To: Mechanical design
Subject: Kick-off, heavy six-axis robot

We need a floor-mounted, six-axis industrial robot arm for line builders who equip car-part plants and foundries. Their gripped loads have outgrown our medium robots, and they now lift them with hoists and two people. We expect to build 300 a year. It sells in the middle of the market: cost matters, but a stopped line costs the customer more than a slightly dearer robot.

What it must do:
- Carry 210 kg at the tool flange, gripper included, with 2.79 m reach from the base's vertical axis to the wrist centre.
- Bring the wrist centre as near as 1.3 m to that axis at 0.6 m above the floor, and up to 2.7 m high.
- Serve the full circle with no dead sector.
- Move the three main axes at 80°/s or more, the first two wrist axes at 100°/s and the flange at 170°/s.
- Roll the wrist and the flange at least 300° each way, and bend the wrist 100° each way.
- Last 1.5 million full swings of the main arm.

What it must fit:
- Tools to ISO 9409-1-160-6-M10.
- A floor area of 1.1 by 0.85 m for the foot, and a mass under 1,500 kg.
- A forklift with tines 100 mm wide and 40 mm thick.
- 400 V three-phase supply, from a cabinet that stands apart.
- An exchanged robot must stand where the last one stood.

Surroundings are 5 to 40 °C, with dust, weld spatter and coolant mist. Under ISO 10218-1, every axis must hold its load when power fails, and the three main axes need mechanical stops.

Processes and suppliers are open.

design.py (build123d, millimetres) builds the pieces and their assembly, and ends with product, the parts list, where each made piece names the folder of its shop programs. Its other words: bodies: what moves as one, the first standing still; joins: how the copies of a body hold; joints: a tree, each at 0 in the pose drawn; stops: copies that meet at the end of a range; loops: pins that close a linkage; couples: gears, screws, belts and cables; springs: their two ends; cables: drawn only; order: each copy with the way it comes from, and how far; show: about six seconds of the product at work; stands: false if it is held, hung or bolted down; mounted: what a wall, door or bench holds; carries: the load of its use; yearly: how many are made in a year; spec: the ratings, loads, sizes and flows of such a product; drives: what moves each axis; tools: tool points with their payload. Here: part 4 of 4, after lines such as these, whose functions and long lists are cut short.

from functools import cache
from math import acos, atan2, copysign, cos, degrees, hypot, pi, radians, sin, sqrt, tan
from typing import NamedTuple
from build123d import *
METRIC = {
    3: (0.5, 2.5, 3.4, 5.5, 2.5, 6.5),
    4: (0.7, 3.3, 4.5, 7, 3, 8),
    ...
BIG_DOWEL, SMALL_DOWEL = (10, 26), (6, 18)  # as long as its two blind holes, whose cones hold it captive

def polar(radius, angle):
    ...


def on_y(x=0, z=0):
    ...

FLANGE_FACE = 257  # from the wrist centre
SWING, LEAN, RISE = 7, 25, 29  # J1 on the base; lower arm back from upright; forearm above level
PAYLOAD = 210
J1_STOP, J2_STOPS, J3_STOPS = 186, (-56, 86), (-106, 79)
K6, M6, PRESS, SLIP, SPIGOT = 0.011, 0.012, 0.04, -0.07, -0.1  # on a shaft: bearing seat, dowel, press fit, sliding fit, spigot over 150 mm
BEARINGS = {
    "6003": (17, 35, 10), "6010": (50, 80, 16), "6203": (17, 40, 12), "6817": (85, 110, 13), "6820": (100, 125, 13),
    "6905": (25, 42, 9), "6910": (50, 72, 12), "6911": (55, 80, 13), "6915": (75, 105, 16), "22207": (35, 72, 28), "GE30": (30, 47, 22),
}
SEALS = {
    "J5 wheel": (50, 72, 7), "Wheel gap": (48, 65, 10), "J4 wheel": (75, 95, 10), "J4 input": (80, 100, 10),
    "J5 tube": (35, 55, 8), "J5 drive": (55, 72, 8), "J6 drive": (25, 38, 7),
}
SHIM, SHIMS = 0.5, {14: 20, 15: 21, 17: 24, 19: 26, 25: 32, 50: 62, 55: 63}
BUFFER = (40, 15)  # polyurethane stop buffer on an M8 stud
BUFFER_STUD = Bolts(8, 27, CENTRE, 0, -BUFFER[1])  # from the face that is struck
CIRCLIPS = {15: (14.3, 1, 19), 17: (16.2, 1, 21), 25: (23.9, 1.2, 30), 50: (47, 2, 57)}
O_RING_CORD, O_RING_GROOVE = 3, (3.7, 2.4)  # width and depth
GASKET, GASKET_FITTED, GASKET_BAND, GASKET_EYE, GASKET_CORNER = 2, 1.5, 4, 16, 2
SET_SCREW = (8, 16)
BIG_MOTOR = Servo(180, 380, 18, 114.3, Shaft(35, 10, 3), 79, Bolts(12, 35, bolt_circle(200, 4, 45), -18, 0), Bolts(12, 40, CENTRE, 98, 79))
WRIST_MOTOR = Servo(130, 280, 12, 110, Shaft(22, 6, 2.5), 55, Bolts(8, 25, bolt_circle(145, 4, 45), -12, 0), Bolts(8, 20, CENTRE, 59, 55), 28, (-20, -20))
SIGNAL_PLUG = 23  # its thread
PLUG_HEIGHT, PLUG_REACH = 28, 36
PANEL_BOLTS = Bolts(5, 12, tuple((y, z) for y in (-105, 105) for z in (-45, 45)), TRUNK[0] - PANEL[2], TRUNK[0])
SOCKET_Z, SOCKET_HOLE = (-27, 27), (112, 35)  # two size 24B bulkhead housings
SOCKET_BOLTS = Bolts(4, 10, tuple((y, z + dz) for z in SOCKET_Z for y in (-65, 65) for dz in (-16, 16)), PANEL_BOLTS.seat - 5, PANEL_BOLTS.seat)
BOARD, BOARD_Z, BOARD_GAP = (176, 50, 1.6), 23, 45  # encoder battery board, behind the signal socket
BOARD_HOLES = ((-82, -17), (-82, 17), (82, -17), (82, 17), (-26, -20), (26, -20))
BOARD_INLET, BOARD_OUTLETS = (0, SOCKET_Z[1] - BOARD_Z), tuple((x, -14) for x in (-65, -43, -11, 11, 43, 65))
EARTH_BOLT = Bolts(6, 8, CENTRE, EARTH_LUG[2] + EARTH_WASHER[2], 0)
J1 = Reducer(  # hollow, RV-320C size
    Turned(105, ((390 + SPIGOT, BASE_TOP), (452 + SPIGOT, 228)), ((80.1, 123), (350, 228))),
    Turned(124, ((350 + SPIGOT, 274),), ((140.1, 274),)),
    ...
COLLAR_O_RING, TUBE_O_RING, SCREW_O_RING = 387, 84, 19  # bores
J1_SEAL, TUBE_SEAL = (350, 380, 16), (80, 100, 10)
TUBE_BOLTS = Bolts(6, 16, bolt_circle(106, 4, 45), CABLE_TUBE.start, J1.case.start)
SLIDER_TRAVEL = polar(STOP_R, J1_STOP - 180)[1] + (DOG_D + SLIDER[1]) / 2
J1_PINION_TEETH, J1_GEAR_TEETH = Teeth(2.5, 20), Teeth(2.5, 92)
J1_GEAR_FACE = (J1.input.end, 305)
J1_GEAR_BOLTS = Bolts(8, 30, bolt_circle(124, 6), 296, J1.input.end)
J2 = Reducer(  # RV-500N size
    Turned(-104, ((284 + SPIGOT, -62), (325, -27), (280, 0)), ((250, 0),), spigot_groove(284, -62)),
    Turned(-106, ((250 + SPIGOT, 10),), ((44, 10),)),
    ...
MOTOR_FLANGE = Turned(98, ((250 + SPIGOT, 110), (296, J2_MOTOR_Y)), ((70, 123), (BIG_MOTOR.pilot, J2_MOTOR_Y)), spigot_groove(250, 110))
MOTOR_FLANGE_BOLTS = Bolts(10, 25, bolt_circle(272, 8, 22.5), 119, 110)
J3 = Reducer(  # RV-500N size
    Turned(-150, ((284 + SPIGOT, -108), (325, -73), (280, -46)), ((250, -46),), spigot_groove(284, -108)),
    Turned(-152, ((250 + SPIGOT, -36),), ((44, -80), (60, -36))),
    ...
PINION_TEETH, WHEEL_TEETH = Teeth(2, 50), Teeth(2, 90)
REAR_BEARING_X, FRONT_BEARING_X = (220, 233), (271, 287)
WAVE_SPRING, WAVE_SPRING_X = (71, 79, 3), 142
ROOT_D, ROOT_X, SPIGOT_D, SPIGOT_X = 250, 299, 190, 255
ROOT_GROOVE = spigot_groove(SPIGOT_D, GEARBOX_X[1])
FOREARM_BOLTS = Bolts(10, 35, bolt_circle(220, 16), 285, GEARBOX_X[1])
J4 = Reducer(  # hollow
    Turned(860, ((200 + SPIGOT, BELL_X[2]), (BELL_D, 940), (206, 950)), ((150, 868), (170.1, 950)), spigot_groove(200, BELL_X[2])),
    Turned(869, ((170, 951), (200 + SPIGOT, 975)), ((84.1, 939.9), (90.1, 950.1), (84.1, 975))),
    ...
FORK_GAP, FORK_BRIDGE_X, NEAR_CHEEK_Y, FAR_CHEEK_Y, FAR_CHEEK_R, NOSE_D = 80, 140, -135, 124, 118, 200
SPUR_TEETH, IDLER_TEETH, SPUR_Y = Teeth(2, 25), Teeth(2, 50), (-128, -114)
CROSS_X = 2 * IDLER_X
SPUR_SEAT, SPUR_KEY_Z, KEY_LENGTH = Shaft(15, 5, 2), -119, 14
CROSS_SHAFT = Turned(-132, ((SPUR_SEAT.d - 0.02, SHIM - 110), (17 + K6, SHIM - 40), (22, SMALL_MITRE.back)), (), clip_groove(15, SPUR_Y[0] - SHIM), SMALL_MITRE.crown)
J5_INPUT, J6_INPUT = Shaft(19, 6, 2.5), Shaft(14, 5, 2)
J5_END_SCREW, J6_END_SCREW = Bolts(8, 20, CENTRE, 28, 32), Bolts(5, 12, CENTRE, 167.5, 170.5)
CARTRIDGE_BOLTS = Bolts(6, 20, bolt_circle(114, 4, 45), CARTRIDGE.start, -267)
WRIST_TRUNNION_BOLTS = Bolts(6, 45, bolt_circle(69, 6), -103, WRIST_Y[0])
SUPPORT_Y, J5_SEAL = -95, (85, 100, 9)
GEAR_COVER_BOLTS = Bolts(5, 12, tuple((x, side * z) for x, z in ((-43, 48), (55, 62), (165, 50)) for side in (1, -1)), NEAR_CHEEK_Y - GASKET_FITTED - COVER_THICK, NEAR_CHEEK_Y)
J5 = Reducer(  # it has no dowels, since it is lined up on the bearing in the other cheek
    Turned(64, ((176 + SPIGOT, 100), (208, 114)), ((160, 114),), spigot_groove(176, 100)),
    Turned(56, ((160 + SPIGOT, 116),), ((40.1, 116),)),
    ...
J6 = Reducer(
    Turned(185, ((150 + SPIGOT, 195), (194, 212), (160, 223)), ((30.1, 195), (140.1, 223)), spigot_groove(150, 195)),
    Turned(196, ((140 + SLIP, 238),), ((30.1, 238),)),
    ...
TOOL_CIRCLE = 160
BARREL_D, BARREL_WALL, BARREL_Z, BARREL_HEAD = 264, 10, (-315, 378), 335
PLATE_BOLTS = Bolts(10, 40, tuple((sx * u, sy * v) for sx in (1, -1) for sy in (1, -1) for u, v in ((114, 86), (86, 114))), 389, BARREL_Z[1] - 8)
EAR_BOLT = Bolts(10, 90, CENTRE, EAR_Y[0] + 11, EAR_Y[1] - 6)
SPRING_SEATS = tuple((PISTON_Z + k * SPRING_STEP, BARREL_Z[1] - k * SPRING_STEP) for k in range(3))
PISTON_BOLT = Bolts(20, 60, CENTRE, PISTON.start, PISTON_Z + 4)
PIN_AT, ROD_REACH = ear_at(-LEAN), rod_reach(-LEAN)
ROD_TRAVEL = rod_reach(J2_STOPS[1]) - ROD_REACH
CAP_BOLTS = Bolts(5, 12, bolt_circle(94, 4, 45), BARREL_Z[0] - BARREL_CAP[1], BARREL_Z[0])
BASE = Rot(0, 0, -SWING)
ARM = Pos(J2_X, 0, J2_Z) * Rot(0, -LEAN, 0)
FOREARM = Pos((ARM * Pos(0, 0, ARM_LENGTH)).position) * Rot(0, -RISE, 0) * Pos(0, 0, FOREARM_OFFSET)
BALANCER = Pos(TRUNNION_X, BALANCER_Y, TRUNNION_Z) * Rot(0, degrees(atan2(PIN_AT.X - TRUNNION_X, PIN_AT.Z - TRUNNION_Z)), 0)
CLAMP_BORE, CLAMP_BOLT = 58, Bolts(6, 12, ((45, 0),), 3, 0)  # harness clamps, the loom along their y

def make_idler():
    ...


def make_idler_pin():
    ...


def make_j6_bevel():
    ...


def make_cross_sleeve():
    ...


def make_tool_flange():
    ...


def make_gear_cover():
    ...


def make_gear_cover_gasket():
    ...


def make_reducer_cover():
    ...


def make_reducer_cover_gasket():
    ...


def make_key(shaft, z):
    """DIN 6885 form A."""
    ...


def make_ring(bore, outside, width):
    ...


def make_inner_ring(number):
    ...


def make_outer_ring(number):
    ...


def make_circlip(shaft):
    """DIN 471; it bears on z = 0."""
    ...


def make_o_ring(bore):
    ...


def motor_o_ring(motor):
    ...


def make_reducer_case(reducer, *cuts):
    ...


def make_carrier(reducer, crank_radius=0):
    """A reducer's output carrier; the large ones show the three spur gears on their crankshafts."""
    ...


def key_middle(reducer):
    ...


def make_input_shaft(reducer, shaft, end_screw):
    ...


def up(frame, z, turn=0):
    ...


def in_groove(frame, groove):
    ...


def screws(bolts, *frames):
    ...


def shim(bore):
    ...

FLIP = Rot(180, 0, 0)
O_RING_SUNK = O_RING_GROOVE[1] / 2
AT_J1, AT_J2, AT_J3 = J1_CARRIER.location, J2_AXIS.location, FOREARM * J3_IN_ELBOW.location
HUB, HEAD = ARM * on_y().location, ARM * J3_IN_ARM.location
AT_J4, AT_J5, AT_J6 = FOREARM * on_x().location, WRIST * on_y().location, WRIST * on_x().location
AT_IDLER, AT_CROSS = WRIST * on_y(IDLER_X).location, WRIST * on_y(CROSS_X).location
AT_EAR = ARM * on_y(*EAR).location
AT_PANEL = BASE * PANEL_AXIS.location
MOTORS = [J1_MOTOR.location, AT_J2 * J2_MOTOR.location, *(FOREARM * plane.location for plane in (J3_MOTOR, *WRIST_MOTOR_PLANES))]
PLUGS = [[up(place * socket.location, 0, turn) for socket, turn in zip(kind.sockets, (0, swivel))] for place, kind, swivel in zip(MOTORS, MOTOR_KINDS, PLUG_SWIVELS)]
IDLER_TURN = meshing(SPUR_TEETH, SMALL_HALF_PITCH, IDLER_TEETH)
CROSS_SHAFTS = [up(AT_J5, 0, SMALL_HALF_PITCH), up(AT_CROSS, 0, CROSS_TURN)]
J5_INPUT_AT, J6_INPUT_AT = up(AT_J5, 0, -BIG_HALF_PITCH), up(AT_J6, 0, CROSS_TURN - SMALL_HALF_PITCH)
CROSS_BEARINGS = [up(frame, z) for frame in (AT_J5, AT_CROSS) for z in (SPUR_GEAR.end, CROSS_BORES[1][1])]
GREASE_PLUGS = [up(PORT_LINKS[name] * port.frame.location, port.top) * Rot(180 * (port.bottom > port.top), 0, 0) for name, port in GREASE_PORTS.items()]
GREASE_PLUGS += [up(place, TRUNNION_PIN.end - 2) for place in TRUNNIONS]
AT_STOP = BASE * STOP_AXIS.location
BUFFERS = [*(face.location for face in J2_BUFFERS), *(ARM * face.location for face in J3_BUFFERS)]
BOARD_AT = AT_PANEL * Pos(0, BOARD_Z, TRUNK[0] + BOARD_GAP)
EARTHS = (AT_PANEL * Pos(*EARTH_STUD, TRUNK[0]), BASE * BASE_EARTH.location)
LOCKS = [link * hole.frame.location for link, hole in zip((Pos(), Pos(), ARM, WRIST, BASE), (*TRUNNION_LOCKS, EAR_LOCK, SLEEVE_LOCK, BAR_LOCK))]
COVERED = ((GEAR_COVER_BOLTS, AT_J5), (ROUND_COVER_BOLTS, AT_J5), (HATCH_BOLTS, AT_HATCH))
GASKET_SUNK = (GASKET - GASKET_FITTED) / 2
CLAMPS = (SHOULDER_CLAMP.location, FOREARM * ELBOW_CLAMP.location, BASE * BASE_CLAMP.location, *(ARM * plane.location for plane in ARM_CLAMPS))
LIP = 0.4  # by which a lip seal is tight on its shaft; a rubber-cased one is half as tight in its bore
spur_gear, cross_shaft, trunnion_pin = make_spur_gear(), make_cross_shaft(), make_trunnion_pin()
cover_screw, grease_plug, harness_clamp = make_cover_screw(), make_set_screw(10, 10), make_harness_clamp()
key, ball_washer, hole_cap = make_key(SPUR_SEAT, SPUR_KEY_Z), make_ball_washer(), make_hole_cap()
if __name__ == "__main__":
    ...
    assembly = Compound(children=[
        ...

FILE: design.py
        up(AT_J4, REAR_BEARING_X[0]) * make_outer_ring("6817"),  # Outer ring 6817-2
        up(AT_J5, SUPPORT_Y + 4) * make_ring(J5_SEAL[0] - LIP, *J5_SEAL[1:]),  # J5 lip seal-1
        AT_CROSS * make_cross_sleeve(),  # Cross sleeve-1
        *[place * cross_shaft for place in CROSS_SHAFTS],  # Cross shaft
        *[place * make_inner_ring("6003") for place in CROSS_BEARINGS],  # Inner ring 6003
        *[place * make_outer_ring("6003") for place in CROSS_BEARINGS],  # Outer ring 6003
        *[place * key for place in CROSS_SHAFTS],  # Key
        *[place * spur_gear for place in CROSS_SHAFTS],  # Spur gear
        *[up(place, CROSS_SHAFT.groove[2]) * shim(15) for place in CROSS_SHAFTS],  # Shim 15
        *[up(place, CROSS_SHAFT.groove[2]) * make_circlip(15) for place in CROSS_SHAFTS],  # Circlip 15
        AT_IDLER * make_idler_pin(),  # Idler pin-1
        up(AT_IDLER, 0, IDLER_TURN) * make_idler(),  # Idler-1
        up(AT_IDLER, SPUR_Y[0]) * make_inner_ring("6203"),  # Inner ring 6203-1
        up(AT_IDLER, SPUR_Y[0]) * make_outer_ring("6203"),  # Outer ring 6203-1
        up(AT_IDLER, SPUR_Y[0]) * make_circlip(17),  # Circlip 17-1
        up(AT_J5, GEAR_COVER_BOLTS.seat) * make_gear_cover(),  # Gear cover-1
        up(AT_J5, NEAR_CHEEK_Y + GASKET_SUNK - GASKET) * make_gear_cover_gasket(),  # Gear cover gasket-1
        up(AT_J5, FAR_CHEEK_Y + GASKET_FITTED) * make_reducer_cover(),  # Reducer cover-1
        up(AT_J5, FAR_CHEEK_Y - GASKET_SUNK) * make_reducer_cover_gasket(),  # Reducer cover gasket-1
        *[place * cover_screw for bolts, frame in COVERED for place in bolts.places(frame)],  # Cover screw
        AT_J6 * make_reducer_case(J6),  # J6 reducer case-1
        AT_J6 * make_carrier(J6),  # J6 reducer carrier-1
        J6_INPUT_AT * make_input_shaft(J6, J6_INPUT, J6_END_SCREW),  # J6 reducer input-1
        up(AT_J6, J6.carrier.end - O_RING_SUNK) * make_o_ring(J6.o_ring),  # J6 O-ring-1
        in_groove(AT_J6, J6.case.groove) * make_o_ring(J6.case.groove[0]),  # J6 case O-ring-1
        *screws(J6.case_bolts, AT_J6),  # J6 case screw
        *screws(J6.carrier_bolts, AT_J6),  # J6 carrier screw
        J6_INPUT_AT * make_key(J6_INPUT, key_middle(J6)),  # J6 key-1
        up(J6_INPUT_AT, CROSS_X) * FLIP * make_j6_bevel(),  # J6 bevel-1
        up(AT_J6, J6_END_SCREW.seat) * make_ring(5.5, 18, 2),  # Bevel washer-1
        *screws(J6_END_SCREW, AT_J6),  # Bevel screw
        AT_J6 * make_tool_flange(),  # Tool flange-1
    ])

# ---------------------------------------------------------------- the product

ORANGE, MOTOR_BLACK = "#e8561f paint", "#34373a paint"
IRON, GEAR_STEEL, SHAFT_STEEL, STEEL = "ductile iron", "case-hardening steel 16MnCr5", "alloy steel 42CrMo4", "steel C45"

MADE = (
    (IRON, ORANGE, "Base", "Collar", "Turntable", "Lower arm", "Elbow housing", "Forearm", "Wrist body", "Wrist fork", "Balancer barrel", "Rod end"),
    (GEAR_STEEL, "steel", "Centre gear", "J1 pinion", "J4 pinion", "J5 pinion", "J4 wheel", "J5 wheel", "Spur gear", "Idler"),
    (GEAR_STEEL, "steel", "J5 drive bevel", "J6 drive bevel", "Cross shaft", "J5 bevel", "J6 bevel"),
    (SHAFT_STEEL, "steel", "J4 tube", "J5 tube", "J6 shaft", "J6 coupling", "Idler pin"),
    (SHAFT_STEEL, "blackened steel", "Stop bar", "Ear pin cap"),
    (SHAFT_STEEL, ORANGE, "Ear pin"),
    ("bearing steel 100Cr6", ORANGE, "Trunnion pin"),
    (STEEL, ORANGE, "Motor flange", "Front plate", "Spring seat"),
    ("hardened shaft steel", ORANGE, "Balancer rod"),  # hard-chromed, and painted only where it never enters the wiper
    (STEEL, "blackened steel", "Cable tube", "Stop slider", "Guide tube", "Spring disc", "Cartridge", "Wrist trunnion", "Cross sleeve", "Tool flange"),
    (STEEL, "steel", "Bevel spacer"),
    ("sintered bronze", "bronze", "Steady bush"),
    ("spring steel", "blackened steel", "Outer spring", "Inner spring"),
    ("aluminium 5052-H32", ORANGE, "Gear cover", "Reducer cover"),
    ("mild steel S235", ORANGE, "Connector plate", "Barrel cap", "Hatch"),
    ("rubber", "black rubber", "Gear cover gasket", "Reducer cover gasket", "Hatch gasket"),  # NBR sheet, 50 Shore A
    ("FR4", "green plastic", "Battery board"),
)
# Each set of screws: its sizes, the axis that it stands on, and its body
SCREW_SETS = {
    "Connector plate screw": (PANEL_BOLTS, AT_PANEL, "base"), "Socket screw": (SOCKET_BOLTS, AT_PANEL, "base"),
    "Cable tube screw": (TUBE_BOLTS, BASE, "base"), "Collar screw": (J1.case_bolts, BASE, "base"),
    "Centre gear screw": (J1_GEAR_BOLTS, AT_J1, "centre gear"), "Turntable screw": (J1.carrier_bolts, AT_J1, "turntable"),
    "Motor flange screw": (MOTOR_FLANGE_BOLTS, AT_J2, "turntable"),
    "J2 case screw": (J2.case_bolts, HUB, "lower arm"), "J2 carrier screw": (J2.carrier_bolts, AT_J2, "turntable"),
    "J3 case screw": (J3.case_bolts, HEAD, "lower arm"), "J3 carrier screw": (J3.carrier_bolts, AT_J3, "forearm"),
    "Barrel cap screw": (CAP_BOLTS, BALANCER, "barrel"), "Front plate screw": (PLATE_BOLTS, BALANCER, "barrel"), "Disc screw": (PISTON_BOLT, BALANCER, "rod"),
    "Ear pin screw": (EAR_BOLT, AT_EAR, "lower arm"), "Forearm screw": (FOREARM_BOLTS, AT_J4, "forearm"),
    "J4 case screw": (J4.case_bolts, AT_J4, "forearm"), "J4 carrier screw": (J4.carrier_bolts, AT_J4, "wrist"),
    "Cartridge screw": (CARTRIDGE_BOLTS, AT_J6, "wrist"), "Trunnion screw": (WRIST_TRUNNION_BOLTS, AT_J5, "wrist"),
    "J5 case screw": (J5.case_bolts, AT_J5, "fork"), "J5 carrier screw": (J5.carrier_bolts, AT_J5, "wrist"),
    "J6 case screw": (J6.case_bolts, AT_J6, "fork"), "J6 carrier screw": (J6.carrier_bolts, AT_J6, "flange"),
    "Bevel screw": (J6_END_SCREW, AT_J6, "J6 input"),
}


def point(frame, *at):
    return [round(v, 3) for v in (frame * Pos(*at)).position]


def heading(frame, *way):
    return [round(v, 6) for v in ((frame * Pos(*way)).position - frame.position).normalized()]


def copies(*names):
    """A name without a number means its first copy."""
    return [name if name.rpartition("-")[2].isdigit() else f"{name}-1" for name in names]


def several(name, last, first=1):
    return [f"{name}-{k}" for k in range(first, last + 1)]


def rings(number, copy=1):
    return f"Inner ring {number}-{copy}", f"Outer ring {number}-{copy}"


def thread(male, d, pitch, start, end):
    return {"male": male, "d": d, "pitch": pitch, "from": list(start), "to": list(end)}


def tapped_for(bolts):
    end = bolts.face + bolts.way * bolts.tapped().thread
    return [thread(False, bolts.size, METRIC[bolts.size][0], (*spot, bolts.face), (*spot, end)) for spot in bolts.spots]


def bought(name, grams, finish="steel", material="steel", **more):
    return {"bought": name, "grams": grams, "finish": finish, "material": material, **more}


def cap_screw(bolts):
    return {"bought": f"ISO4762 M{bolts.size}x{bolts.length}"}


def motor_pieces(name, motor, rating, grams):
    kind = f"AC servo motor 400 V {rating}, frame {motor.frame}, with 24 V brake, absolute encoder and thermal protector"
    sockets = [thread(True, d, 1, s.origin, s.origin + s.z_dir * 10) for s, d in zip(motor.sockets, (motor.power_plug, SIGNAL_PLUG))]
    return {f"{name} motor": bought(kind, grams[0], MOTOR_BLACK, threads=sockets), f"{name} rotor": bought(kind, grams[1], threads=tapped_for(motor.end_screw))}


def o_ring(bore):
    return {"bought": f"ORING {bore}x{O_RING_CORD}"}


def reducer_pieces(joint, reducer, grams, finish="steel", in_case=None, in_input=None):
    kind = f"cycloidal reducer with main bearings, {max(reducer.case.outside)[0]:.0f} mm, ratio {abs(reducer.ratio)}"
    return {
        f"{joint} reducer case": bought(kind, grams[0], finish, threads=tapped_for(in_case) if in_case else []),
        f"{joint} reducer carrier": bought(kind, grams[1], threads=[] if reducer is J5 else tapped_for(reducer.carrier_bolts)),
        f"{joint} reducer input": bought(kind, grams[2], threads=tapped_for(in_input) if in_input else []),
        f"{joint} O-ring": o_ring(reducer.o_ring),
        **({f"{joint} case O-ring": o_ring(reducer.case.groove[0])} if reducer.case.groove else {}),
    }


def bearing_pieces(number):
    bore, outside, width = BEARINGS[number]
    grams = round(0.0045 * (outside**2 - bore**2) * width / 2)
    special = {"22207": "sealed spherical roller bearing BS2-2207-2RS", "GE30": "sealed PTFE-lined spherical plain bearing GE 30 UK-2RS", "6905": "ball bearing 6905 C4"}
    name = special.get(number, f"ball bearing {number} C3")
    kind = bought(f"{name}, {bore} x {outside} x {width}", grams)
    return {f"{ring} ring {number}": kind for ring in ("Inner", "Outer")}


def lip_seal(sizes, grams):
    return bought("radial shaft seal {} x {} x {}".format(*sizes), grams, "black rubber", "rubber NBR")


def buffer_piece(name, grams, **more):
    return bought(f"polyurethane {name}", grams, "#e8561f rubber", "rubber", **more)


def put(way, travel, *names):
    return {"put": copies(*names), "from": way, "travel": travel}


def led(name, *moves):
    """What comes in round a corner; the moves count from its place outward."""
    return {"put": copies(name), "path": list(moves)}


def first(*names):
    return {"put": copies(*names)}


def screw_in(name):
    bolts, frame, _ = SCREW_SETS[name]
    return put(heading(frame, 0, 0, -bolts.way), bolts.length + 20, *several(name, len(bolts.spots)))


def plug_port(k):
    return put(heading(GREASE_PLUGS[k - 1], 0, 0, 1), 20, f"Grease plug-{k}")


def lock(k):
    return put(heading(LOCKS[k - 1], 0, 0, 1), 45, f"Set screw-{k}")


def in_fours(step):
    """What stands round a tube comes in from the side, a few at a time."""
    return [step | {"put": step["put"][k:k + 4]} for k in range(0, len(step["put"]), 4)]


def aside(name, way, travel, *steps):
    """A group that is built on the bench, and then fitted."""
    return {"group": name, "steps": list(steps)}, {"put": [f"@{name}"], "from": way, "travel": travel}


def fit_motor(k, motor, rotor, *on_shaft):
    """Motor k gets its O-ring and what sits on its shaft, and is screwed on and plugged in."""
    ahead, back = heading(MOTORS[k], 0, 0, 1), heading(MOTORS[k], 0, 0, -1)
    size, n = ("Main", k) if k < 3 else ("Wrist", k - 3)
    return (
        *aside(f"J{k + 1} drive", back, 260, first(motor, rotor), *(put(ahead, 220, name) for name in (f"{size} motor O-ring-{n + 1}", *on_shaft))),
        put(back, 50, *several(f"{size} motor screw", 4 * n + 4, 4 * n + 1)),
        put(heading(MOTORS[k], 1, 0, 0), 20, f"{'Main power' if k < 3 else 'Power'} plug-{n + 1}", f"Encoder plug-{k + 1}"),
    )


def cross_unit(k, housing):
    """A cross shaft in its two bearings."""
    key = put(heading(CROSS_SHAFTS[k - 1], 1, 0, 0), 10, f"Key-{k}")
    return first(f"Cross shaft-{k}"), put(NEAR, 100, f"Shim 17-{k}"), put(NEAR, 100, *rings("6003", 2 * k)), put(NEAR, 100, housing), put(NEAR, 40, *rings("6003", 2 * k - 1)), key


def hinge(name, on, frame, moves=None, **more):
    return {"name": name, "type": "hinge", "on": on, "moves": moves or name, "at": point(frame), "axis": heading(frame, 0, 0, 1), **more}


def geared(follows, drive, ratio, *between, **more):
    return {"follows": follows, "drive": drive, "ratio": ratio, "between": copies(*between), **more}


def reduced(follows, joint, reducer, output="carrier", sense=1):
    return geared(follows, joint, sense * reducer.ratio, f"{joint} reducer input", f"{joint} reducer {output}", unit=True)


ABOVE, BELOW, FAR, NEAR = [0, 0, 1], [0, 0, -1], [0, 1, 0], [0, -1, 0]
AHEAD, BEHIND = heading(FOREARM, 1, 0, 0), heading(FOREARM, -1, 0, 0)
ROD_SIDE, CAP_SIDE = heading(BALANCER, 0, 0, 1), heading(BALANCER, 0, 0, -1)
INSIDE, OUTSIDE = heading(BASE, 1, 0, 0), heading(BASE, -1, 0, 0)
ALONG_BAR = heading(AT_STOP, 0, 0, 1)
J1_RANGE, J2_RANGE, J3_RANGE = [side * (J1_STOP - 1) - SWING for side in (-1, 1)], [LEAN + stop for stop in J2_STOPS], [RISE - LEAN + stop for stop in J3_STOPS]

# Each bearing: the shaft in its inner ring and the housing round its outer ring
BEARING_SEATS = {
    rings("6820"): ("Centre gear", "Turntable"),
    rings("6010"): ("J5 wheel", "Elbow housing"), rings("6910"): ("J5 wheel", "J4 wheel"),
    rings("6817", 2): ("J4 wheel", "Forearm"), rings("6915"): ("J4 wheel", "Forearm"),
    rings("6010", 2): ("J5 drive bevel", "Cartridge"), rings("6911"): ("J5 drive bevel", "Cartridge"),
    rings("6905"): ("J6 drive bevel", "J5 drive bevel"), rings("6905", 2): ("J6 drive bevel", "J5 drive bevel"),
    rings("6817"): ("Wrist trunnion", "Wrist fork"), rings("6203"): ("Idler pin", "Idler"), rings("22207"): ("Ear pin", "Rod end"),
    **{rings("GE30", k): (f"Trunnion pin-{k}", "Balancer barrel") for k in (1, 2)},
    **{rings("6003", k): ("Cross shaft-1", "Wrist trunnion") for k in (1, 2)},
    **{rings("6003", k): ("Cross shaft-2", "Cross sleeve") for k in (3, 4)},
}
RING_SEATS = [(ring, seat) for pair, seats in BEARING_SEATS.items() for ring, seat in zip(pair, copies(*seats))]
TIGHT_RINGS = [pair[seats[1] in ("Idler", "Rod end", "Balancer barrel")] for pair, seats in BEARING_SEATS.items()] + several("Outer ring 6905", 2)
SEAL_SEATS = dict(zip(SEALS, ("Elbow housing", "J4 wheel", "Forearm", "Forearm", "J4 reducer input", "Cartridge", "J5 drive bevel")))
# Each dowel is pressed in on the bench, and none into a carrier, so that no reducer's bearings take the press's force
DOWEL_SEATS = {
    "Main dowel": ("Base", "J1 reducer case", "Turntable", "Lower arm", "Turntable", "Lower arm", "Elbow housing"),
    "Wrist dowel": ("Elbow housing", "Forearm", "Wrist body", "Wrist fork", "Tool flange"),
}
ROOT_WASHERS, DRUM_WASHERS = several("Ball washer", 16), several("Ball washer", 28, 17)
HOLE_O_RINGS = several("Carrier hole O-ring", len(J1.carrier_bolts.spots))
ROOT_CAPS, DRUM_CAPS = several("Hole cap", 16), several("Hole cap", 28, 17)
BODIES = {
    "base": ("Base",),
    "stop slider": ("Stop slider",),
    "turntable": (
        "Turntable", "J1 reducer carrier", "J1 O-ring", "Tube lip seal", "Motor flange", "J2 reducer carrier", "J2 O-ring", "Harness clamp", "Clamp screw",
        *(c for name in ("Main motor", "Main motor O-ring", "Main power plug", "Encoder plug", "Grease plug", "Trunnion pin", "Set screw", "Buffer") for c in several(name, 2)),
        *several("Main motor screw", 8), "Motor flange O-ring", *HOLE_O_RINGS, "Main dowel-3", "Main dowel-5", *several("Grease plug", 18, 17),
    ),
    "centre gear": ("Centre gear", "J1 reducer input"),
    "J1 rotor": ("Main rotor-1", "J1 pinion", "Main shaft screw-1"),
    "J2 rotor": ("Main rotor-2", "J2 reducer input", "Main shaft screw-2"),
    "lower arm": (
        "Lower arm", "J2 reducer case", "J2 case O-ring", "J3 reducer case", "J3 case O-ring", "Ear pin", "Ear pin cap", "Set screw-3", "Main dowel-4", "Main dowel-6", "Buffer-3", "Buffer-4",
        "Grease plug-3", *several("Grease plug", 10, 9), *several("Harness clamp", 5, 4), *several("Clamp screw", 5, 4),
    ),
    # The springs' rear ends travel with the rod
    "barrel": (
        "Balancer barrel", "Barrel cap", "Front plate", "Spring seat", "Rod wiper", "Guide tube", "Outer spring", "Inner spring",
        *several("Rod bush", 2),
    ),
    "rod": ("Balancer rod", "Spring disc", "Rod buffer", "Rod end"),
    "forearm": (
        "Elbow housing", "Forearm", "J3 reducer carrier", "J3 O-ring", "J4 reducer case", "Main motor-3", "Main motor O-ring-3", *several("Main motor screw", 12, 9),
        *several("Wrist motor", 3), *several("Wrist motor O-ring", 3), *several("Wrist motor screw", 12), "Main power plug-3", *several("Power plug", 3), *several("Encoder plug", 6, 3),
        "Harness clamp-2", "Clamp screw-2", "Grease plug-4", "Grease plug-11", "Forearm O-ring", "J4 case O-ring", *ROOT_WASHERS, *ROOT_CAPS,
        "Grease plug-12", "Wave spring", "Main dowel-7", *several("Wrist dowel", 2),
    ),
    "J3 rotor": ("Main rotor-3", "J3 reducer input", "Main shaft screw-3"),
    "J4 rotor": ("Wrist rotor-1", "J4 pinion", "Shaft washer-1", "Shaft screw-1"),
    "J4 shaft": ("J4 wheel", "J4 tube", "J4 reducer input"),
    "J5 rotor": ("Wrist rotor-2", "J5 pinion", "Shaft washer-2", "Shaft screw-2"),
    "J5 shaft": ("J5 wheel", "J5 tube", "Steady bush", "J5 drive bevel", "Circlip 50", "Shim 50", "Shim 55"),
    "J6 shaft": ("Wrist rotor-3", "J6 coupling", "J6 shaft", "J6 drive bevel", "Circlip 25", *several("Shim 25", 2), "Bevel spacer", "Bevel cap"),
    "wrist": (
        "Wrist body", "J4 reducer carrier", "J4 O-ring", "Cartridge", "Wrist trunnion", "J5 reducer carrier", "J5 O-ring", *DRUM_WASHERS, *DRUM_CAPS,
        "Grease plug-5", *several("Grease plug", 14, 13), "Wrist dowel-3",
    ),
    "J5 input": ("J5 reducer input", "Shim 19", "J5 key", "J5 bevel", "Shaft washer-3", "Shaft screw-3"),
    "fork": (
        "Wrist fork", "J5 reducer case", "J6 reducer case", "J5 lip seal", "Cross sleeve", "Idler pin", "Circlip 17",
        "Gear cover", "Gear cover gasket", "Reducer cover", "Reducer cover gasket", *several("Cover screw", 12),
        "Grease plug-6", "Set screw-4", "J5 case O-ring", "J6 case O-ring", *several("Grease plug", 16, 15), "Wrist dowel-4",
    ),
    "rear cross shaft": ("Cross shaft-1", "Key-1", "Spur gear-1", "Circlip 15-1", "Shim 15-1", "Shim 17-1"),
    "idler": ("Idler",),
    "front cross shaft": ("Cross shaft-2", "Key-2", "Spur gear-2", "Circlip 15-2", "Shim 15-2", "Shim 17-2"),
    "J6 input": ("J6 reducer input", "Shim 14", "J6 key", "J6 bevel", "Bevel washer"),
    "flange": ("Tool flange", "J6 reducer carrier", "J6 O-ring", "Grease plug-7", "Wrist dowel-5"),
}


def body_copies(body):
    """A body's own copies, with the bearing rings, seals and screws that sit in them."""
    own = copies(*BODIES[body])
    fasteners = [c for name, (bolts, _, home) in SCREW_SETS.items() if home == body for c in several(name, len(bolts.spots))]
    seals = [f"{name} seal-1" for name, seat in SEAL_SEATS.items() if f"{seat}-1" in own]
    return own + [ring for ring, seat in RING_SEATS if seat in own] + seals + fasteners


# The harness's middle line: body, its frame, place, heading. It has a free loop at J2 and at J3, and one under J1's tube,
# which spreads J1's twist over 1.3 m between two clamps, 140 degrees a metre
CLAMP_EYE = (0, 0, CLAMP_BORE / 2 + 4)
SOCKET_BACK = PANEL_BOLTS.seat + 14
LOOM_TO_SHOULDER = (
    ("base", CLAMPS[2], CLAMP_EYE, (0, 1, 0)), ("base", BASE, (-80, 130, 42), (1, 0.8, 0)), ("base", BASE, (90, 195, 36), (1, 0, 0)),
    ("base", BASE, (200, 95, 34), (0, -1, 0)), ("base", BASE, (82, 0, 32), (-1, 0, 0)), ("base", BASE, (0, 0, 108), (0, 0, 1)),
    ("turntable", Pos(), (0, 0, 350), (0, 0, 1)), ("turntable", Pos(), (76, -28, 416), (1, -0.1, 0.1)),
    ("turntable", CLAMPS[0], CLAMP_EYE, (0, -1, 0)),
)
LOOM_THROUGH_ARM = (
    ("turntable", Pos(), (92, -12, 650), (-0.2, 0, 1)), ("turntable", Pos(), (80, 0, 810), (-0.3, 0.5, 1)),
    ("turntable", Pos(), (-50, 175, 930), (-0.2, 0, 1)), ("lower arm", ARM, (-135, 40, 470), (0.4, -1, -0.5)),
    ("lower arm", ARM, (-88, -130, 380), (0, -1, -0.2)), ("lower arm", CLAMPS[3], CLAMP_EYE, (0, -1, 0)),
    ("lower arm", CLAMPS[4], CLAMP_EYE, (0, -1, 0)), ("lower arm", ARM, (-88, -130, 893), (0, 1, 0)), ("lower arm", ARM, (-170, 90, 885), (-0.6, 1, 0.2)),
)
LOOM_TO_WRIST_MOTORS = (
    ("forearm", FOREARM, (-285, 280, -300), (0.2, 0.3, 1)), ("forearm", FOREARM, (-90, 290, -70), (1, 0, 0.6)),
    ("forearm", FOREARM, (115, 258, 65), (0.7, 0, 1)), ("forearm", CLAMPS[1], CLAMP_EYE, (0, -1, 0)),
)
BRANCHES = (
    (("turntable", Pos(), (92, -12, 650), (-0.2, 0, 1)), ("turntable", Pos(), (130, 110, 850), (0.1, 1, 0)),
     ("turntable", Pos(), (150, 375, 680), (0, 0, -1)), ("turntable", Pos(), (135, 300, 600), (-0.2, -1, 0))),
    (("turntable", Pos(), (92, -12, 650), (-0.2, 0, 1)), ("turntable", Pos(), (130, 110, 850), (0.1, 1, 0)),
     ("turntable", Pos(), (210, 250, 620), (0.1, 0.1, -1)), ("turntable", Pos(), (290, 290, 485), (1, 0.6, 0))),
    (*LOOM_THROUGH_ARM, ("lower arm", ARM, (-240, 240, 975), (0.2, 0, 1)), ("forearm", FOREARM, (-85, 144, -372), (1, 0, -0.7))),
    *[LOOM_THROUGH_ARM + LOOM_TO_WRIST_MOTORS] * 3,
)


def cable(k, signal):
    """The power and brake cable, or the encoder cable, of motor k; each keeps its place in the loom."""
    u, v = polar(23, 60 * k + 30) if signal else polar(15, 60 * k)
    start = point(BOARD_AT, *BOARD_OUTLETS[k], 9) if signal else point(AT_PANEL, 16 * (k - 2.5), SOCKET_Z[0], SOCKET_BACK)
    through, side = [["base", start, INSIDE]], Vector(0, 1, 0)
    for body, frame, at, way in LOOM_TO_SHOULDER + BRANCHES[k]:
        along = Vector(*heading(frame, *way))
        side = (side - along * side.dot(along)).normalized()
        through.append([body, point(Pos(side * u + along.cross(side) * v) * frame, *at), list(along)])
    plug, body = PLUGS[k][signal], through[-1][0]
    if k > 2:
        ahead, beside = (120, -40) if (k, signal) == (4, 0) else (90, 0)
        through.append([body, point(plug, PLUG_REACH + ahead, beside, PLUG_HEIGHT + (40 if k == 5 else 8)), heading(plug, -1, 0, -0.2)])
    through.append([body, point(plug, PLUG_REACH, 0, PLUG_HEIGHT), heading(plug, -1, 0, 0)])
    return {"d": 7 if signal else 15 if k < 3 else 12, "finish": "black rubber", "through": through}


product = {
    "name": "Six-axis industrial robot, 210 kg",
    "yearly": 300,
    "pieces": {
        **{name: {"folder": name.lower().replace(" ", "_"), "material": material, "finish": finish} for material, finish, *names in MADE for name in names},
        **{name: cap_screw(bolts) for name, (bolts, _, _) in SCREW_SETS.items()},
        **{name: cap_screw(SCREW_SETS[name][0]) | {"finish": ORANGE} for name in ("Collar screw", "Front plate screw", "Ear pin screw", "Forearm screw", "J4 case screw", "J4 carrier screw", "J6 case screw")},
        "Main motor screw": cap_screw(BIG_MOTOR.bolts), "Main shaft screw": cap_screw(BIG_MOTOR.end_screw),
        "Wrist motor screw": cap_screw(WRIST_MOTOR.bolts), "Shaft screw": cap_screw(WRIST_MOTOR.end_screw), "Clamp screw": cap_screw(CLAMP_BOLT),
        "Board screw": {"bought": "ISO4762 M3x6"}, "Earth screw": cap_screw(EARTH_BOLT), "Set screw": {"bought": "ISO4026 M{}x{}".format(*SET_SCREW)},
        "Cover screw": {"bought": "ISO7380 M5x12", "finish": ORANGE}, "Grease plug": {"bought": "ISO4026 M10x10"},
        "Shaft washer": bought("washer ISO 7094 M8", 13), "Bevel washer": bought("washer ISO 7094 M5", 4),
        **{name: bought(f"parallel key DIN 6885 A {size} x {size} x {KEY_LENGTH}", size**2 / 10) for name, size in (("Key", SPUR_SEAT.key), ("J5 key", J5_INPUT.key), ("J6 key", J6_INPUT.key))},
        "Ball washer": bought("spherical washer DIN 6319 C 10.5", 5),
        "Earth lock washer": bought("toothed lock washer DIN 6798 M6", 0.4),
        "Hole cap": bought("flush cap for a 22 mm counterbore", 1.5, ORANGE, "rubber EPDM"),
        "Earth lug": bought("ring terminal M6 for the earth wire", 1, "brass", "copper"),
        **motor_pieces("Main", BIG_MOTOR, "7.5 kW 48 Nm", (26000, 9000)),
        **motor_pieces("Wrist", WRIST_MOTOR, "3 kW 14.3 Nm", (10000, 3500)),
        **reducer_pieces("J1", J1, (31000, 53000, 8000), in_case=TUBE_BOLTS, in_input=J1_GEAR_BOLTS),
        **reducer_pieces("J2", J2, (16000, 39000, 2000)),
        **reducer_pieces("J3", J3, (16000, 39000, 1600)),
        **reducer_pieces("J4", J4, (9000, 13000, 2500), ORANGE),
        **reducer_pieces("J5", J5, (2800, 8000, 650), in_input=J5_END_SCREW),
        **reducer_pieces("J6", J6, (2900, 4800, 280), ORANGE, in_input=J6_END_SCREW),
        **{name: piece for number in BEARINGS for name, piece in bearing_pieces(number).items()},
        **{f"Circlip {d}": bought(f"circlip DIN 471 {d}", round(d * d / 250), "blackened steel", "spring steel", flexible=True) for d in CIRCLIPS},
        "Main motor O-ring": o_ring(motor_o_ring(BIG_MOTOR)), "Wrist motor O-ring": o_ring(motor_o_ring(WRIST_MOTOR)),
        "Collar O-ring": o_ring(COLLAR_O_RING), "Tube O-ring": o_ring(TUBE_O_RING), "Carrier hole O-ring": o_ring(SCREW_O_RING),
        "Motor flange O-ring": o_ring(MOTOR_FLANGE.groove[0]), "Forearm O-ring": o_ring(ROOT_GROOVE[0]),
        "Grommet": bought("cable grommet for a 70 mm bore", 16, "black rubber", "rubber NBR"),
        "J1 lip seal": lip_seal(J1_SEAL, 350), "Tube lip seal": lip_seal(TUBE_SEAL, 45), "J5 lip seal": lip_seal(J5_SEAL, 30),
        **{f"{name} seal": lip_seal(sizes, sizes[0] // 2) for name, sizes in SEALS.items()},
        "Bevel cap": bought("sealing cap 19 x 6", 3, "black rubber", "rubber NBR"),
        **{f"Shim {bore}": bought(f"shim ring {bore} x {outside}, picked from 0.3 to 0.7", round(bore / 20, 1)) for bore, outside in SHIMS.items()},
        "Wave spring": bought("bearing preload wave spring for an 80 mm bore, 5 high, 300 N at 3", 8, material="spring steel"),
        **{
            name: bought(f"hardened diamond locating pin {d} m6 x {length}, head {d + SPIGOT}", grams)
            for name, (d, length), grams in (("Main dowel", BIG_DOWEL, 13), ("Wrist dowel", SMALL_DOWEL, 3))
        },
        "Rod bush": bought("PTFE-lined wrapped bush ISO 3547 40 x 44 x 40", 78),
        "Rod wiper": bought("rod wiper 40 x 50 x 5", 8, "black rubber", "rubber NBR"),
        "Rod buffer": buffer_piece("buffer ring 40 x 80 x 25", 115), "Stop ring": buffer_piece("buffer ring 25 x 40 x 12", 11),
        "Buffer": buffer_piece("stop buffer 40 x 15 with an M8 stud", 45, threads=[thread(True, 8, 1.25, (0, 0, -BUFFER[1]), (0, 0, -BUFFER_STUD.length))]),
        **{
            name: bought(f"keyed right-angle power plug M{d}, 4 + 2 poles, {amps} A", grams, "black plastic", "zinc", threads=[thread(False, d, 1, (0, 0, 0), (0, 0, 11))])
            for name, d, amps, grams in (("Main power plug", BIG_MOTOR.power_plug, 70, 330), ("Power plug", WRIST_MOTOR.power_plug, 30, 140))
        },
        "Encoder plug": bought("keyed right-angle signal plug M23, 9 poles, screened", 100, "black plastic", "zinc", threads=[thread(False, SIGNAL_PLUG, 1, (0, 0, 0), (0, 0, 11))]),
        "Base socket": bought("heavy-duty connector socket, size 24B bulkhead housing with modules of 70 A, 40 A and screened signal contacts", 330, "grey paint", "aluminium"),
        "Board spacer": bought("hexagon spacer M3 x 45, male and female", 9, "brass", "brass", threads=[
            thread(True, 3, 0.5, (0, 0, 0), (0, 0, -5)), thread(False, 3, 0.5, (0, 0, BOARD_GAP), (0, 0, BOARD_GAP - 8))]),
        "Harness clamp": bought("rubber-lined cable clamp DIN 3016, 58 mm", 60, "black rubber"),
    },
    "bodies": {body: body_copies(body) for body in BODIES},
    # Screws are class 12.9. Screws, grease plugs and the rod end go in with a locking thread sealant,
    # and the wrist trunnion's face has a film of flange sealant; neither is listed
    "joins": [
        ["Steady bush-1", "J5 tube-1", "glue"],
        *([ring, seat, "press"] for ring, seat in RING_SEATS if ring in TIGHT_RINGS),
        *([f"{name}-{k}", f"{seat}-1", "press"] for name, seats in DOWEL_SEATS.items() for k, seat in enumerate(seats, 1)),
        *([*copies(*pair), "press"] for pair in (
            ("J1 lip seal", "Collar"), ("Tube lip seal", "Turntable"), ("J5 lip seal", "Wrist fork"), *((f"{name} seal", seat) for name, seat in SEAL_SEATS.items()),
            ("Spring seat", "Front plate"), ("Guide tube", "Spring seat"), ("Rod buffer", "Balancer rod"), *((bush, "Guide tube") for bush in several("Rod bush", 2)),
            *((ring, "Stop bar") for ring in several("Stop ring", 2)),
            ("Bevel cap", "J6 drive bevel"), ("Idler pin", "Wrist fork"), *((ring, "Cable tube") for ring in several("Grommet", 2)),
            *((pin, "Turntable") for pin in several("Trunnion pin", 2)),
            *((cap, "Forearm") for cap in ROOT_CAPS), *((cap, "Wrist body") for cap in DRUM_CAPS),
        )),
        *([*copies(*pair), "snap"] for pair in (
            ("Circlip 50", "J5 drive bevel"), ("Circlip 25", "J6 drive bevel"), ("Circlip 17", "Idler pin"), ("Circlip 15-1", "Cross shaft-1"), ("Circlip 15-2", "Cross shaft-2"),
        )),
    ],
    # The ranges count from the pose as drawn. Those of J2 and J3 end at their buffers; the others are the controller's limits.
    "joints": [
        hinge("J1", "base", up(Pos(), J1.carrier.end), "turntable", range=J1_RANGE),
        # The turntable's dog pushes the slider along from 172 degrees on, each way
        {"name": "stop slider", "type": "slide", "on": "base", "moves": "stop slider", "at": point(AT_STOP), "axis": ALONG_BAR, "range": [-SLIDER_TRAVEL, SLIDER_TRAVEL]},
        hinge("J2", "turntable", AT_J2, "lower arm", range=J2_RANGE),
        hinge("J3", "lower arm", up(AT_J3, J3.case.end), "forearm", range=J3_RANGE),
        hinge("J4", "forearm", up(AT_J4, J4.case.end), "wrist", range=[-360, 360]),
        hinge("J5", "wrist", AT_J5, "fork", range=[-120, 120]),
        hinge("J6", "fork", up(AT_J6, J6.case.end), "flange", range=[-360, 360]),
        hinge("barrel", "turntable", BALANCER * on_y().location),
        {"name": "rod", "type": "slide", "on": "barrel", "moves": "rod", "at": point(BALANCER, 0, 0, BARREL_Z[1]), "axis": ROD_SIDE, "range": [-47, ROD_TRAVEL + 0.5]},
        hinge("centre gear", "turntable", up(AT_J1, J1_GEAR_FACE[1])),
        hinge("J1 rotor", "turntable", MOTORS[0]), hinge("J2 rotor", "turntable", MOTORS[1]), hinge("J3 rotor", "forearm", MOTORS[2]),
        hinge("J4 rotor", "forearm", MOTORS[3]), hinge("J4 shaft", "forearm", up(AT_J4, SPIGOT_X)),
        hinge("J5 rotor", "forearm", MOTORS[4]), hinge("J5 shaft", "forearm", up(AT_J4, WAVE_SPRING_X + WAVE_SPRING[2])), hinge("J5 input", "wrist", up(AT_J5, J5.case.start)),
        hinge("J6 shaft", "forearm", MOTORS[5]), hinge("rear cross shaft", "wrist", up(AT_J5, SPUR_Y[1])),
        hinge("idler", "fork", up(AT_IDLER, SPUR_Y[1])), hinge("front cross shaft", "fork", up(AT_CROSS, SPUR_Y[1])), hinge("J6 input", "fork", up(AT_J6, J6.case.start)),
    ],
    "loops": [{"between": ["rod", "lower arm"], "at": list(PIN_AT), "axis": FAR}],
    "stops": [
        *({"joint": "stop slider", "at": side * SLIDER_TRAVEL, "between": ["Stop slider-1", ring]} for side, ring in zip((-1, 1), several("Stop ring", 2))),
        {"joint": "J2", "at": J2_RANGE[0], "between": ["Lower arm-1", "Buffer-1"]},
        {"joint": "J2", "at": J2_RANGE[1], "between": ["Rod buffer-1", "Guide tube-1"]},
        *({"joint": "J3", "at": at, "between": ["Elbow housing-1", buffer]} for at, buffer in zip(J3_RANGE, several("Buffer", 4, 3))),
    ],
    # The wrist is a differential: the J5 shaft also turns one to one with J4, the rear cross shaft with J5, and the J6 shaft with both.
    "couples": [
        reduced("centre gear", "J1", J1),
        geared("J1 rotor", "centre gear", J1_GEAR_TEETH.count / J1_PINION_TEETH.count, "J1 pinion", "Centre gear"),
        reduced("J2 rotor", "J2", J2, "case", -1),
        reduced("J3 rotor", "J3", J3),
        reduced("J4 shaft", "J4", J4),
        geared("J4 rotor", "J4 shaft", -WHEEL_TEETH.count / PINION_TEETH.count, "J4 pinion", "J4 wheel"),
        reduced("J5 input", "J5", J5, "case"),
        geared("J5 shaft", "J5 input", 1, "J5 drive bevel", "J5 bevel"),
        geared("J5 rotor", "J5 shaft", -WHEEL_TEETH.count / PINION_TEETH.count, "J5 pinion", "J5 wheel"),
        reduced("J6 input", "J6", J6),
        geared("front cross shaft", "J6 input", 1, "Cross shaft-2", "J6 bevel"),
        geared("idler", "front cross shaft", -SPUR_TEETH.count / IDLER_TEETH.count, "Idler", "Spur gear-2"),
        geared("rear cross shaft", "idler", -IDLER_TEETH.count / SPUR_TEETH.count, "Spur gear-1", "Idler"),
        geared("J6 shaft", "rear cross shaft", -1, "J6 drive bevel", "Cross shaft-1"),
    ],
    # The reducers' ratings, which are under the motors' torque times the ratio at 80% efficiency. With the full payload:
    #   J1 reaches its speed in 0.9 s at full reach.
    #   J2 is asked for 13,200 Nm at most, of which the balancer takes 8,000. The most left to the drive leaning forward is 6,450 Nm,
    #   at 35 degrees, or 42 of its motor's 48 Nm; at either end of J2's range it is up to 5,200 Nm, or 34.
    #   J3 holds 5,200 Nm with the forearm about level, or 34 of its motor's 48 Nm.
    #   The 4,900 Nm of these two reducers is for 6,000 h at 15 rpm; they last as long under 6,450 Nm at a mean 6 rpm, and under 5,200 Nm at 12 rpm.
    #   The three large motors are rated at 1,500 rpm, and run up to 3,000 rpm for the second or so that a move is at top speed.
    "drives": [
        {"joint": "J1", "by": ["Main motor-1", "Main rotor-1"], "rated": 3136, "peak": 7840, "speed": 100, "brake": True},
        {"joint": "J2", "by": ["Main motor-2", "Main rotor-2"], "rated": 4900, "peak": 12250, "speed": 90, "brake": True},
        {"joint": "J3", "by": ["Main motor-3", "Main rotor-3"], "rated": 4900, "peak": 12250, "speed": 93, "brake": True},
        {"joint": "J4", "by": ["Wrist motor-1", "Wrist rotor-1"], "rated": 1000, "peak": 2500, "speed": 120, "brake": True},
        {"joint": "J5", "by": ["Wrist motor-2", "Wrist rotor-2"], "rated": 1000, "peak": 2500, "speed": 120, "brake": True, "with": "J4"},
        {"joint": "J6", "by": ["Wrist motor-3", "Wrist rotor-3"], "rated": 600, "peak": 1500, "speed": 190, "brake": True, "with": "J5"},
    ],
    "tools": [{"on": "Tool flange-1", "at": point(AT_J6, 0, 0, FLANGE_FACE), "payload_kg": PAYLOAD}],
    "springs": [
        {"copy": f"{name} spring-1", "from": ["rod", point(BALANCER, 0, 0, rear)], "to": ["barrel", point(BALANCER, 0, 0, front)]}
        for name, (rear, front) in zip(("Outer", "Inner"), SPRING_SEATS)
    ],
    # Rails, all from the cabinet through the two sockets in the base:
    #   motor power, 400 V three-phase, one servo drive a motor: J1 to J3 26 A (65 A peak), 4 x 4 mm2; J4 to J6 9 A (25 A), 4 x 1.5 mm2
    #   brakes, 24 V, one output a motor, 1.3 A (J1 to J3) or 0.8 A: a pair in each motor's power cable
    #   encoders, 5 V, 6 x 0.1 A, fused on the battery board; its 3.6 V cell keeps the turn counts while the cabinet is off
    # Each encoder, with its motor's thermistor, reports to its drive on a twisted pair of its encoder cable, by way of the battery board.
    # Its screen runs on through a pin of its own and the board's screen plane, which is earthed; the encoders' 0 V is not.
    # The earth wire goes to a screw of its own on the connector plate and on the base; each power cable's earth core bonds its motor.
    # The stop buttons are on cabinet and pendant: two channels take the drives' torque away and drop the brakes' 24 V.
    "cables": [
        *(cable(k, signal) for k in range(6) for signal in (0, 1)),
        {"d": 8, "finish": "grey plastic", "through": [["base", point(AT_PANEL, 0, SOCKET_Z[1], SOCKET_BACK), INSIDE], ["base", point(BOARD_AT, *BOARD_INLET, 0), INSIDE]]},
        {"d": 4, "finish": "green plastic", "through": [["base", point(AT_PANEL, 51, SOCKET_Z[0], SOCKET_BACK), INSIDE], ["base", point(EARTHS[0], -17, 0, 26), heading(AT_PANEL, 1, 0, 0)], ["base", point(EARTHS[0], 0, 0, 8), OUTSIDE]]},
        {"d": 4, "finish": "green plastic", "through": [["base", point(EARTHS[0], 0, 0, 8), INSIDE], ["base", point(EARTHS[1], -20, 6, 28), INSIDE], ["base", point(EARTHS[1], 0, 0, 8), BELOW]]},
    ],
    "order": [
        first("Base"), put(BELOW, 20, "Harness clamp-3"), put(BELOW, 20, "Clamp screw-3"), put(ABOVE, 30, "Main dowel-1"),
        *aside(
            "J1 reducer", ABOVE, 130, first("J1 reducer case", "J1 reducer carrier", "J1 reducer input"),
            put(BELOW, 10, "Tube O-ring"), put(BELOW, 260, "Cable tube"), screw_in("Cable tube screw"), put(BELOW, 20, "Grommet-2"),
            put(ABOVE, 130, "Collar O-ring"), put(ABOVE, 90, "J1 O-ring"), put(ABOVE, 90, *HOLE_O_RINGS), put(ABOVE, 30, "Main dowel-2"),
        ),
        *aside(
            "collar", ABOVE, 160, first("Collar"), put(BELOW, 70, "J1 lip seal"),
            *(put(ABOVE, 60, name) for name in ("Stop ring-1", "Stop ring-2", "Stop slider")), put(ALONG_BAR, 240, "Stop bar"), lock(5),
        ),
        screw_in("Collar screw"),
        put(ABOVE, 80, "Centre gear"), screw_in("Centre gear screw"), put(ABOVE, 50, *rings("6820")),
        # Two guide studs in the carrier's threads lead the turntable down over the bearing, and two more the forearm
        *aside("turntable", ABOVE, 100, first("Turntable"), put(BELOW, 30, "Main dowel-3"), put(NEAR, 90, "Main dowel-5"), put(BELOW, 80, "Tube lip seal")),
        screw_in("Turntable screw"), put(ABOVE, 20, "Grommet-1"), plug_port(1), plug_port(8), put(ABOVE, 20, *several("Buffer", 2)),
        put([-1, 0, 0], 20, "Harness clamp-1"), led("Clamp screw-1", [-60, 0, 0], [0, 0, 420]),
        *fit_motor(0, "Main motor-1", "Main rotor-1", "J1 pinion", "Main shaft screw-1"),
        *aside(
            "lower arm", NEAR, 320, first("Lower arm"),
            put(FAR, 30, "Main dowel-4"), put(FAR, 30, "Main dowel-6"),
            *aside("J2 reducer", FAR, 80, first("J2 reducer case", "J2 reducer carrier"), put(NEAR, 70, "J2 case O-ring")), screw_in("J2 case screw"), put(FAR, 10, "J2 O-ring"),
            *aside("J3 reducer", FAR, 80, first("J3 reducer case", "J3 reducer carrier"), put(NEAR, 70, "J3 case O-ring")), screw_in("J3 case screw"), put(FAR, 10, "J3 O-ring"),
            *(put(heading(BUFFERS[k], 0, 0, 1), 20, f"Buffer-{k + 1}") for k in (2, 3)),
            put(FAR, 160, *several("Harness clamp", 5, 4)), put(FAR, 160, *several("Clamp screw", 5, 4)), plug_port(3), plug_port(9), plug_port(10),
        ),
        screw_in("J2 carrier screw"), *aside("motor flange", FAR, 40, first("Motor flange"), put(NEAR, 20, "Motor flange O-ring")), screw_in("Motor flange screw"), plug_port(2),

        *fit_motor(1, "Main motor-2", "Main rotor-2", "J2 reducer input", "Main shaft screw-2"),
        # The front plate goes on in a press, and a split spacer under the rod end must hold the rod out until the pins are in; it is still missing here
        *aside(
            "balancer", CAP_SIDE, 700, first("Balancer barrel"),
            put(NEAR, 30, *rings("GE30")), put(FAR, 30, *rings("GE30", 2)),
            *aside("rod", ROD_SIDE, 640, first("Balancer rod"), put(CAP_SIDE, 50, "Rod buffer"), put(CAP_SIDE, 30, "Spring disc"), screw_in("Disc screw")),
            *(put(ROD_SIDE, 780, f"{name} spring") for name in ("Inner", "Outer")),
            *aside(
                "front plate", ROD_SIDE, 540, first("Front plate"), put(CAP_SIDE, 40, "Spring seat"), put(CAP_SIDE, 60, "Rod wiper"),
                *aside("guide", CAP_SIDE, 60, first("Guide tube"), put(CAP_SIDE, 50, "Rod bush-1"), put(ROD_SIDE, 50, "Rod bush-2")),
            ),
            screw_in("Front plate screw"), *aside("rod end", ROD_SIDE, 60, first("Rod end"), put(FAR, 40, *rings("22207"))),
            put(CAP_SIDE, 10, "Barrel cap"), screw_in("Barrel cap screw"),
        ),
        put(NEAR, 70, "Trunnion pin-1"), put(FAR, 70, "Trunnion pin-2"), plug_port(17), plug_port(18),
        put(NEAR, 100, "Ear pin"), led("Ear pin cap", [0, 30, 0], [-60, 0, 0], [0, 0, 420]), screw_in("Ear pin screw"), lock(1), lock(2), lock(3),
        *aside("elbow", FAR, 170, first("Elbow housing"), put(NEAR, 90, "Main dowel-7"), put(AHEAD, 20, "Wrist dowel-1")), screw_in("J3 carrier screw"),
        *fit_motor(2, "Main motor-3", "Main rotor-3", "J3 reducer input", "Main shaft screw-3"),
        put(BEHIND, 30, "J5 wheel seal"), put(AHEAD, 140, "Wave spring"),
        *aside(
            "wheels", AHEAD, 140, first("J5 wheel"), put(BEHIND, 35, *rings("6010")), put(AHEAD, 70, *rings("6910")),
            *aside("J4 wheel", AHEAD, 70, first("J4 wheel"), put(AHEAD, 90, *rings("6817", 2)), put(AHEAD, 40, *rings("6915")), put(BEHIND, 30, "Wheel gap seal")),
        ),
        *aside("forearm", AHEAD, 90, first("Forearm"), put(AHEAD, 20, "Wrist dowel-2"), put(BEHIND, 60, "Forearm O-ring"), put(BEHIND, 90, "J4 wheel seal"), put(AHEAD, 90, "J4 input seal")),
        *in_fours(put(AHEAD, 20, *ROOT_WASHERS)), *in_fours(screw_in("Forearm screw")), *in_fours(put(AHEAD, 10, *ROOT_CAPS)),
        put(AHEAD, 670, "J4 tube"),
        *aside("J4 reducer", AHEAD, 100, first("J4 reducer case", "J4 reducer carrier", "J4 reducer input"), put(BEHIND, 90, "J4 case O-ring"), put(AHEAD, 20, "J5 tube seal")),
        screw_in("J4 case screw"), put(AHEAD, 10, "J4 O-ring"),
        *aside("J5 tube", AHEAD, 770, first("J5 tube"), put(AHEAD, 30, "Steady bush")),
        *aside(
            "wrist body", AHEAD, 70, first("Wrist body"), put(BEHIND, 40, "Wrist dowel-3"),
            *aside(
                "cartridge", BEHIND, 300, first("J5 drive bevel"), put(AHEAD, 80, "J6 drive seal"),
                *aside(
                    "inner bevel", AHEAD, 80, first("J6 drive bevel"), put(AHEAD, 10, "Bevel cap"), put(BEHIND, 70, "Shim 25"),
                    put(BEHIND, 70, *rings("6905", 2)), put(BEHIND, 60, "Bevel spacer"), put(BEHIND, 30, *rings("6905")), put(BEHIND, 20, "Shim 25-2"), put(BEHIND, 20, "Circlip 25"),
                ),
                put(BEHIND, 240, "Shim 55"), put(BEHIND, 240, *rings("6911")),
                *aside("sealed cartridge", BEHIND, 240, first("Cartridge"), put(AHEAD, 30, "J5 drive seal")),
                put(BEHIND, 30, *rings("6010", 2)), put(BEHIND, 10, "Shim 50"), put(BEHIND, 10, "Circlip 50"),
            ),
            screw_in("Cartridge screw"), plug_port(5), plug_port(13), plug_port(14),
        ),
        *in_fours(put(AHEAD, 20, *DRUM_WASHERS)), *in_fours(screw_in("J4 carrier screw")), *in_fours(put(AHEAD, 10, *DRUM_CAPS)),
        *aside("fork", AHEAD, 250, first("Wrist fork"), put(AHEAD, 20, "Wrist dowel-4"), put(NEAR, 60, "J5 lip seal"), put(NEAR, 60, "Idler pin"), plug_port(6), plug_port(15), plug_port(16)),
        *aside(
            "J5 reducer", FAR, 120, first("J5 reducer case", "J5 reducer carrier", "J5 reducer input"),
            *(put(NEAR, 70, name) for name in ("J5 case O-ring", "J5 O-ring", "Shim 19")), put(heading(J5_INPUT_AT, 1, 0, 0), 10, "J5 key"),
            *(put(NEAR, 70, name) for name in ("J5 bevel", "Shaft washer-3", "Shaft screw-3")),
        ),
        *aside("rear cross shaft", NEAR, 130, *cross_unit(1, "Wrist trunnion")),
        screw_in("Trunnion screw"), put(NEAR, 50, *rings("6817")),
        # With its other bearing in, the fork is swung to and fro, and only then is the J5 reducer screwed fast where it has settled
        screw_in("J5 carrier screw"), screw_in("J5 case screw"),
        *aside("front cross shaft", NEAR, 130, *cross_unit(2, "Cross sleeve")), lock(4),
        put(NEAR, 30, *several("Spur gear", 2)),
        *aside("idler", NEAR, 30, first("Idler"), put(NEAR, 20, *rings("6203"))),
        put(NEAR, 10, *several("Shim 15", 2)), put(NEAR, 10, *several("Circlip 15", 2), "Circlip 17"),
        put(NEAR, 10, "Gear cover gasket"), put(NEAR, 10, "Gear cover"), put(NEAR, 20, *several("Cover screw", 6)),
        put(FAR, 10, "Reducer cover gasket"), put(FAR, 10, "Reducer cover"), put(FAR, 20, *several("Cover screw", 12, 7)),
        *aside(
            "J6 reducer", AHEAD, 50, first("J6 reducer case", "J6 reducer carrier", "J6 reducer input"),
            *(put(BEHIND, 30, name) for name in ("J6 case O-ring", "Shim 14")), put(heading(J6_INPUT_AT, 1, 0, 0), 5, "J6 key"),
            *(put(BEHIND, 30, name) for name in ("J6 bevel", "Bevel washer", "Bevel screw")),
        ),
        screw_in("J6 case screw"), put(AHEAD, 10, "J6 O-ring"),
        *aside("tool flange", AHEAD, 20, first("Tool flange"), put(BEHIND, 30, "Wrist dowel-5")), screw_in("J6 carrier screw"), plug_port(7),
        put(BEHIND, 1120, "J6 shaft"),
        *fit_motor(5, "Wrist motor-3", "Wrist rotor-3", "J6 coupling"),
        *fit_motor(3, "Wrist motor-1", "Wrist rotor-1", "J4 pinion", "Shaft washer-1", "Shaft screw-1"),
        *fit_motor(4, "Wrist motor-2", "Wrist rotor-2", "J5 pinion", "Shaft washer-2", "Shaft screw-2"),
        plug_port(4), plug_port(11), plug_port(12), *(put(heading(FOREARM, 0, 0, 1), 20, name) for name in ("Harness clamp-2", "Clamp screw-2")),
        # The harness is drawn in from the motors down, its contacts then go into the base's sockets, and each clamp is opened to take it
        *aside(
            "connector plate", OUTSIDE, 80, first("Connector plate"), put(OUTSIDE, 30, *several("Base socket", 2)), screw_in("Socket screw"),
            put(INSIDE, 10, "Earth lug"), put(INSIDE, 10, "Earth lock washer"), put(INSIDE, 15, "Earth screw"),
            put(INSIDE, 10, *several("Board spacer", len(BOARD_HOLES))), put(INSIDE, 10, "Battery board"), put(INSIDE, 10, *several("Board screw", len(BOARD_HOLES))),
        ),
        screw_in("Connector plate screw"), *(put(ABOVE, 130, f"Earth {name}-2") for name in ("lug", "lock washer", "screw")),
        put(ABOVE, 10, "Hatch gasket"), put(ABOVE, 10, "Hatch"), put(ABOVE, 20, *several("Cover screw", 18, 13)),
    ],
    "show": [
        {"move": {"J2": 60, "J3": -13, "J5": 72}, "seconds": 1.1},
        {"move": {"J2": 20, "J3": 27, "J6": 90}, "seconds": 0.8},
        {"move": {"J1": -110, "J6": -90}, "seconds": 1.4},
        {"move": {"J2": 72, "J3": -25, "J6": 0}, "seconds": 0.9},
        {"move": {"J2": 40, "J4": 90, "J5": -50}, "seconds": 1.2},
        {"move": {"J1": 0, "J2": 0, "J3": 0, "J4": 0, "J5": 0}, "seconds": 1.4},
    ],
    "stands": False,
    "mounted": ["Base-1"],
    "carries": [{"on": ["Tool flange-1"], "newtons": round(9.81 * PAYLOAD)}],
    "spec": {"grams": 1250000, "volts": 400, "mates": [["Tool flange-1", f"PCD {TOOL_CIRCLE}"]]},
}
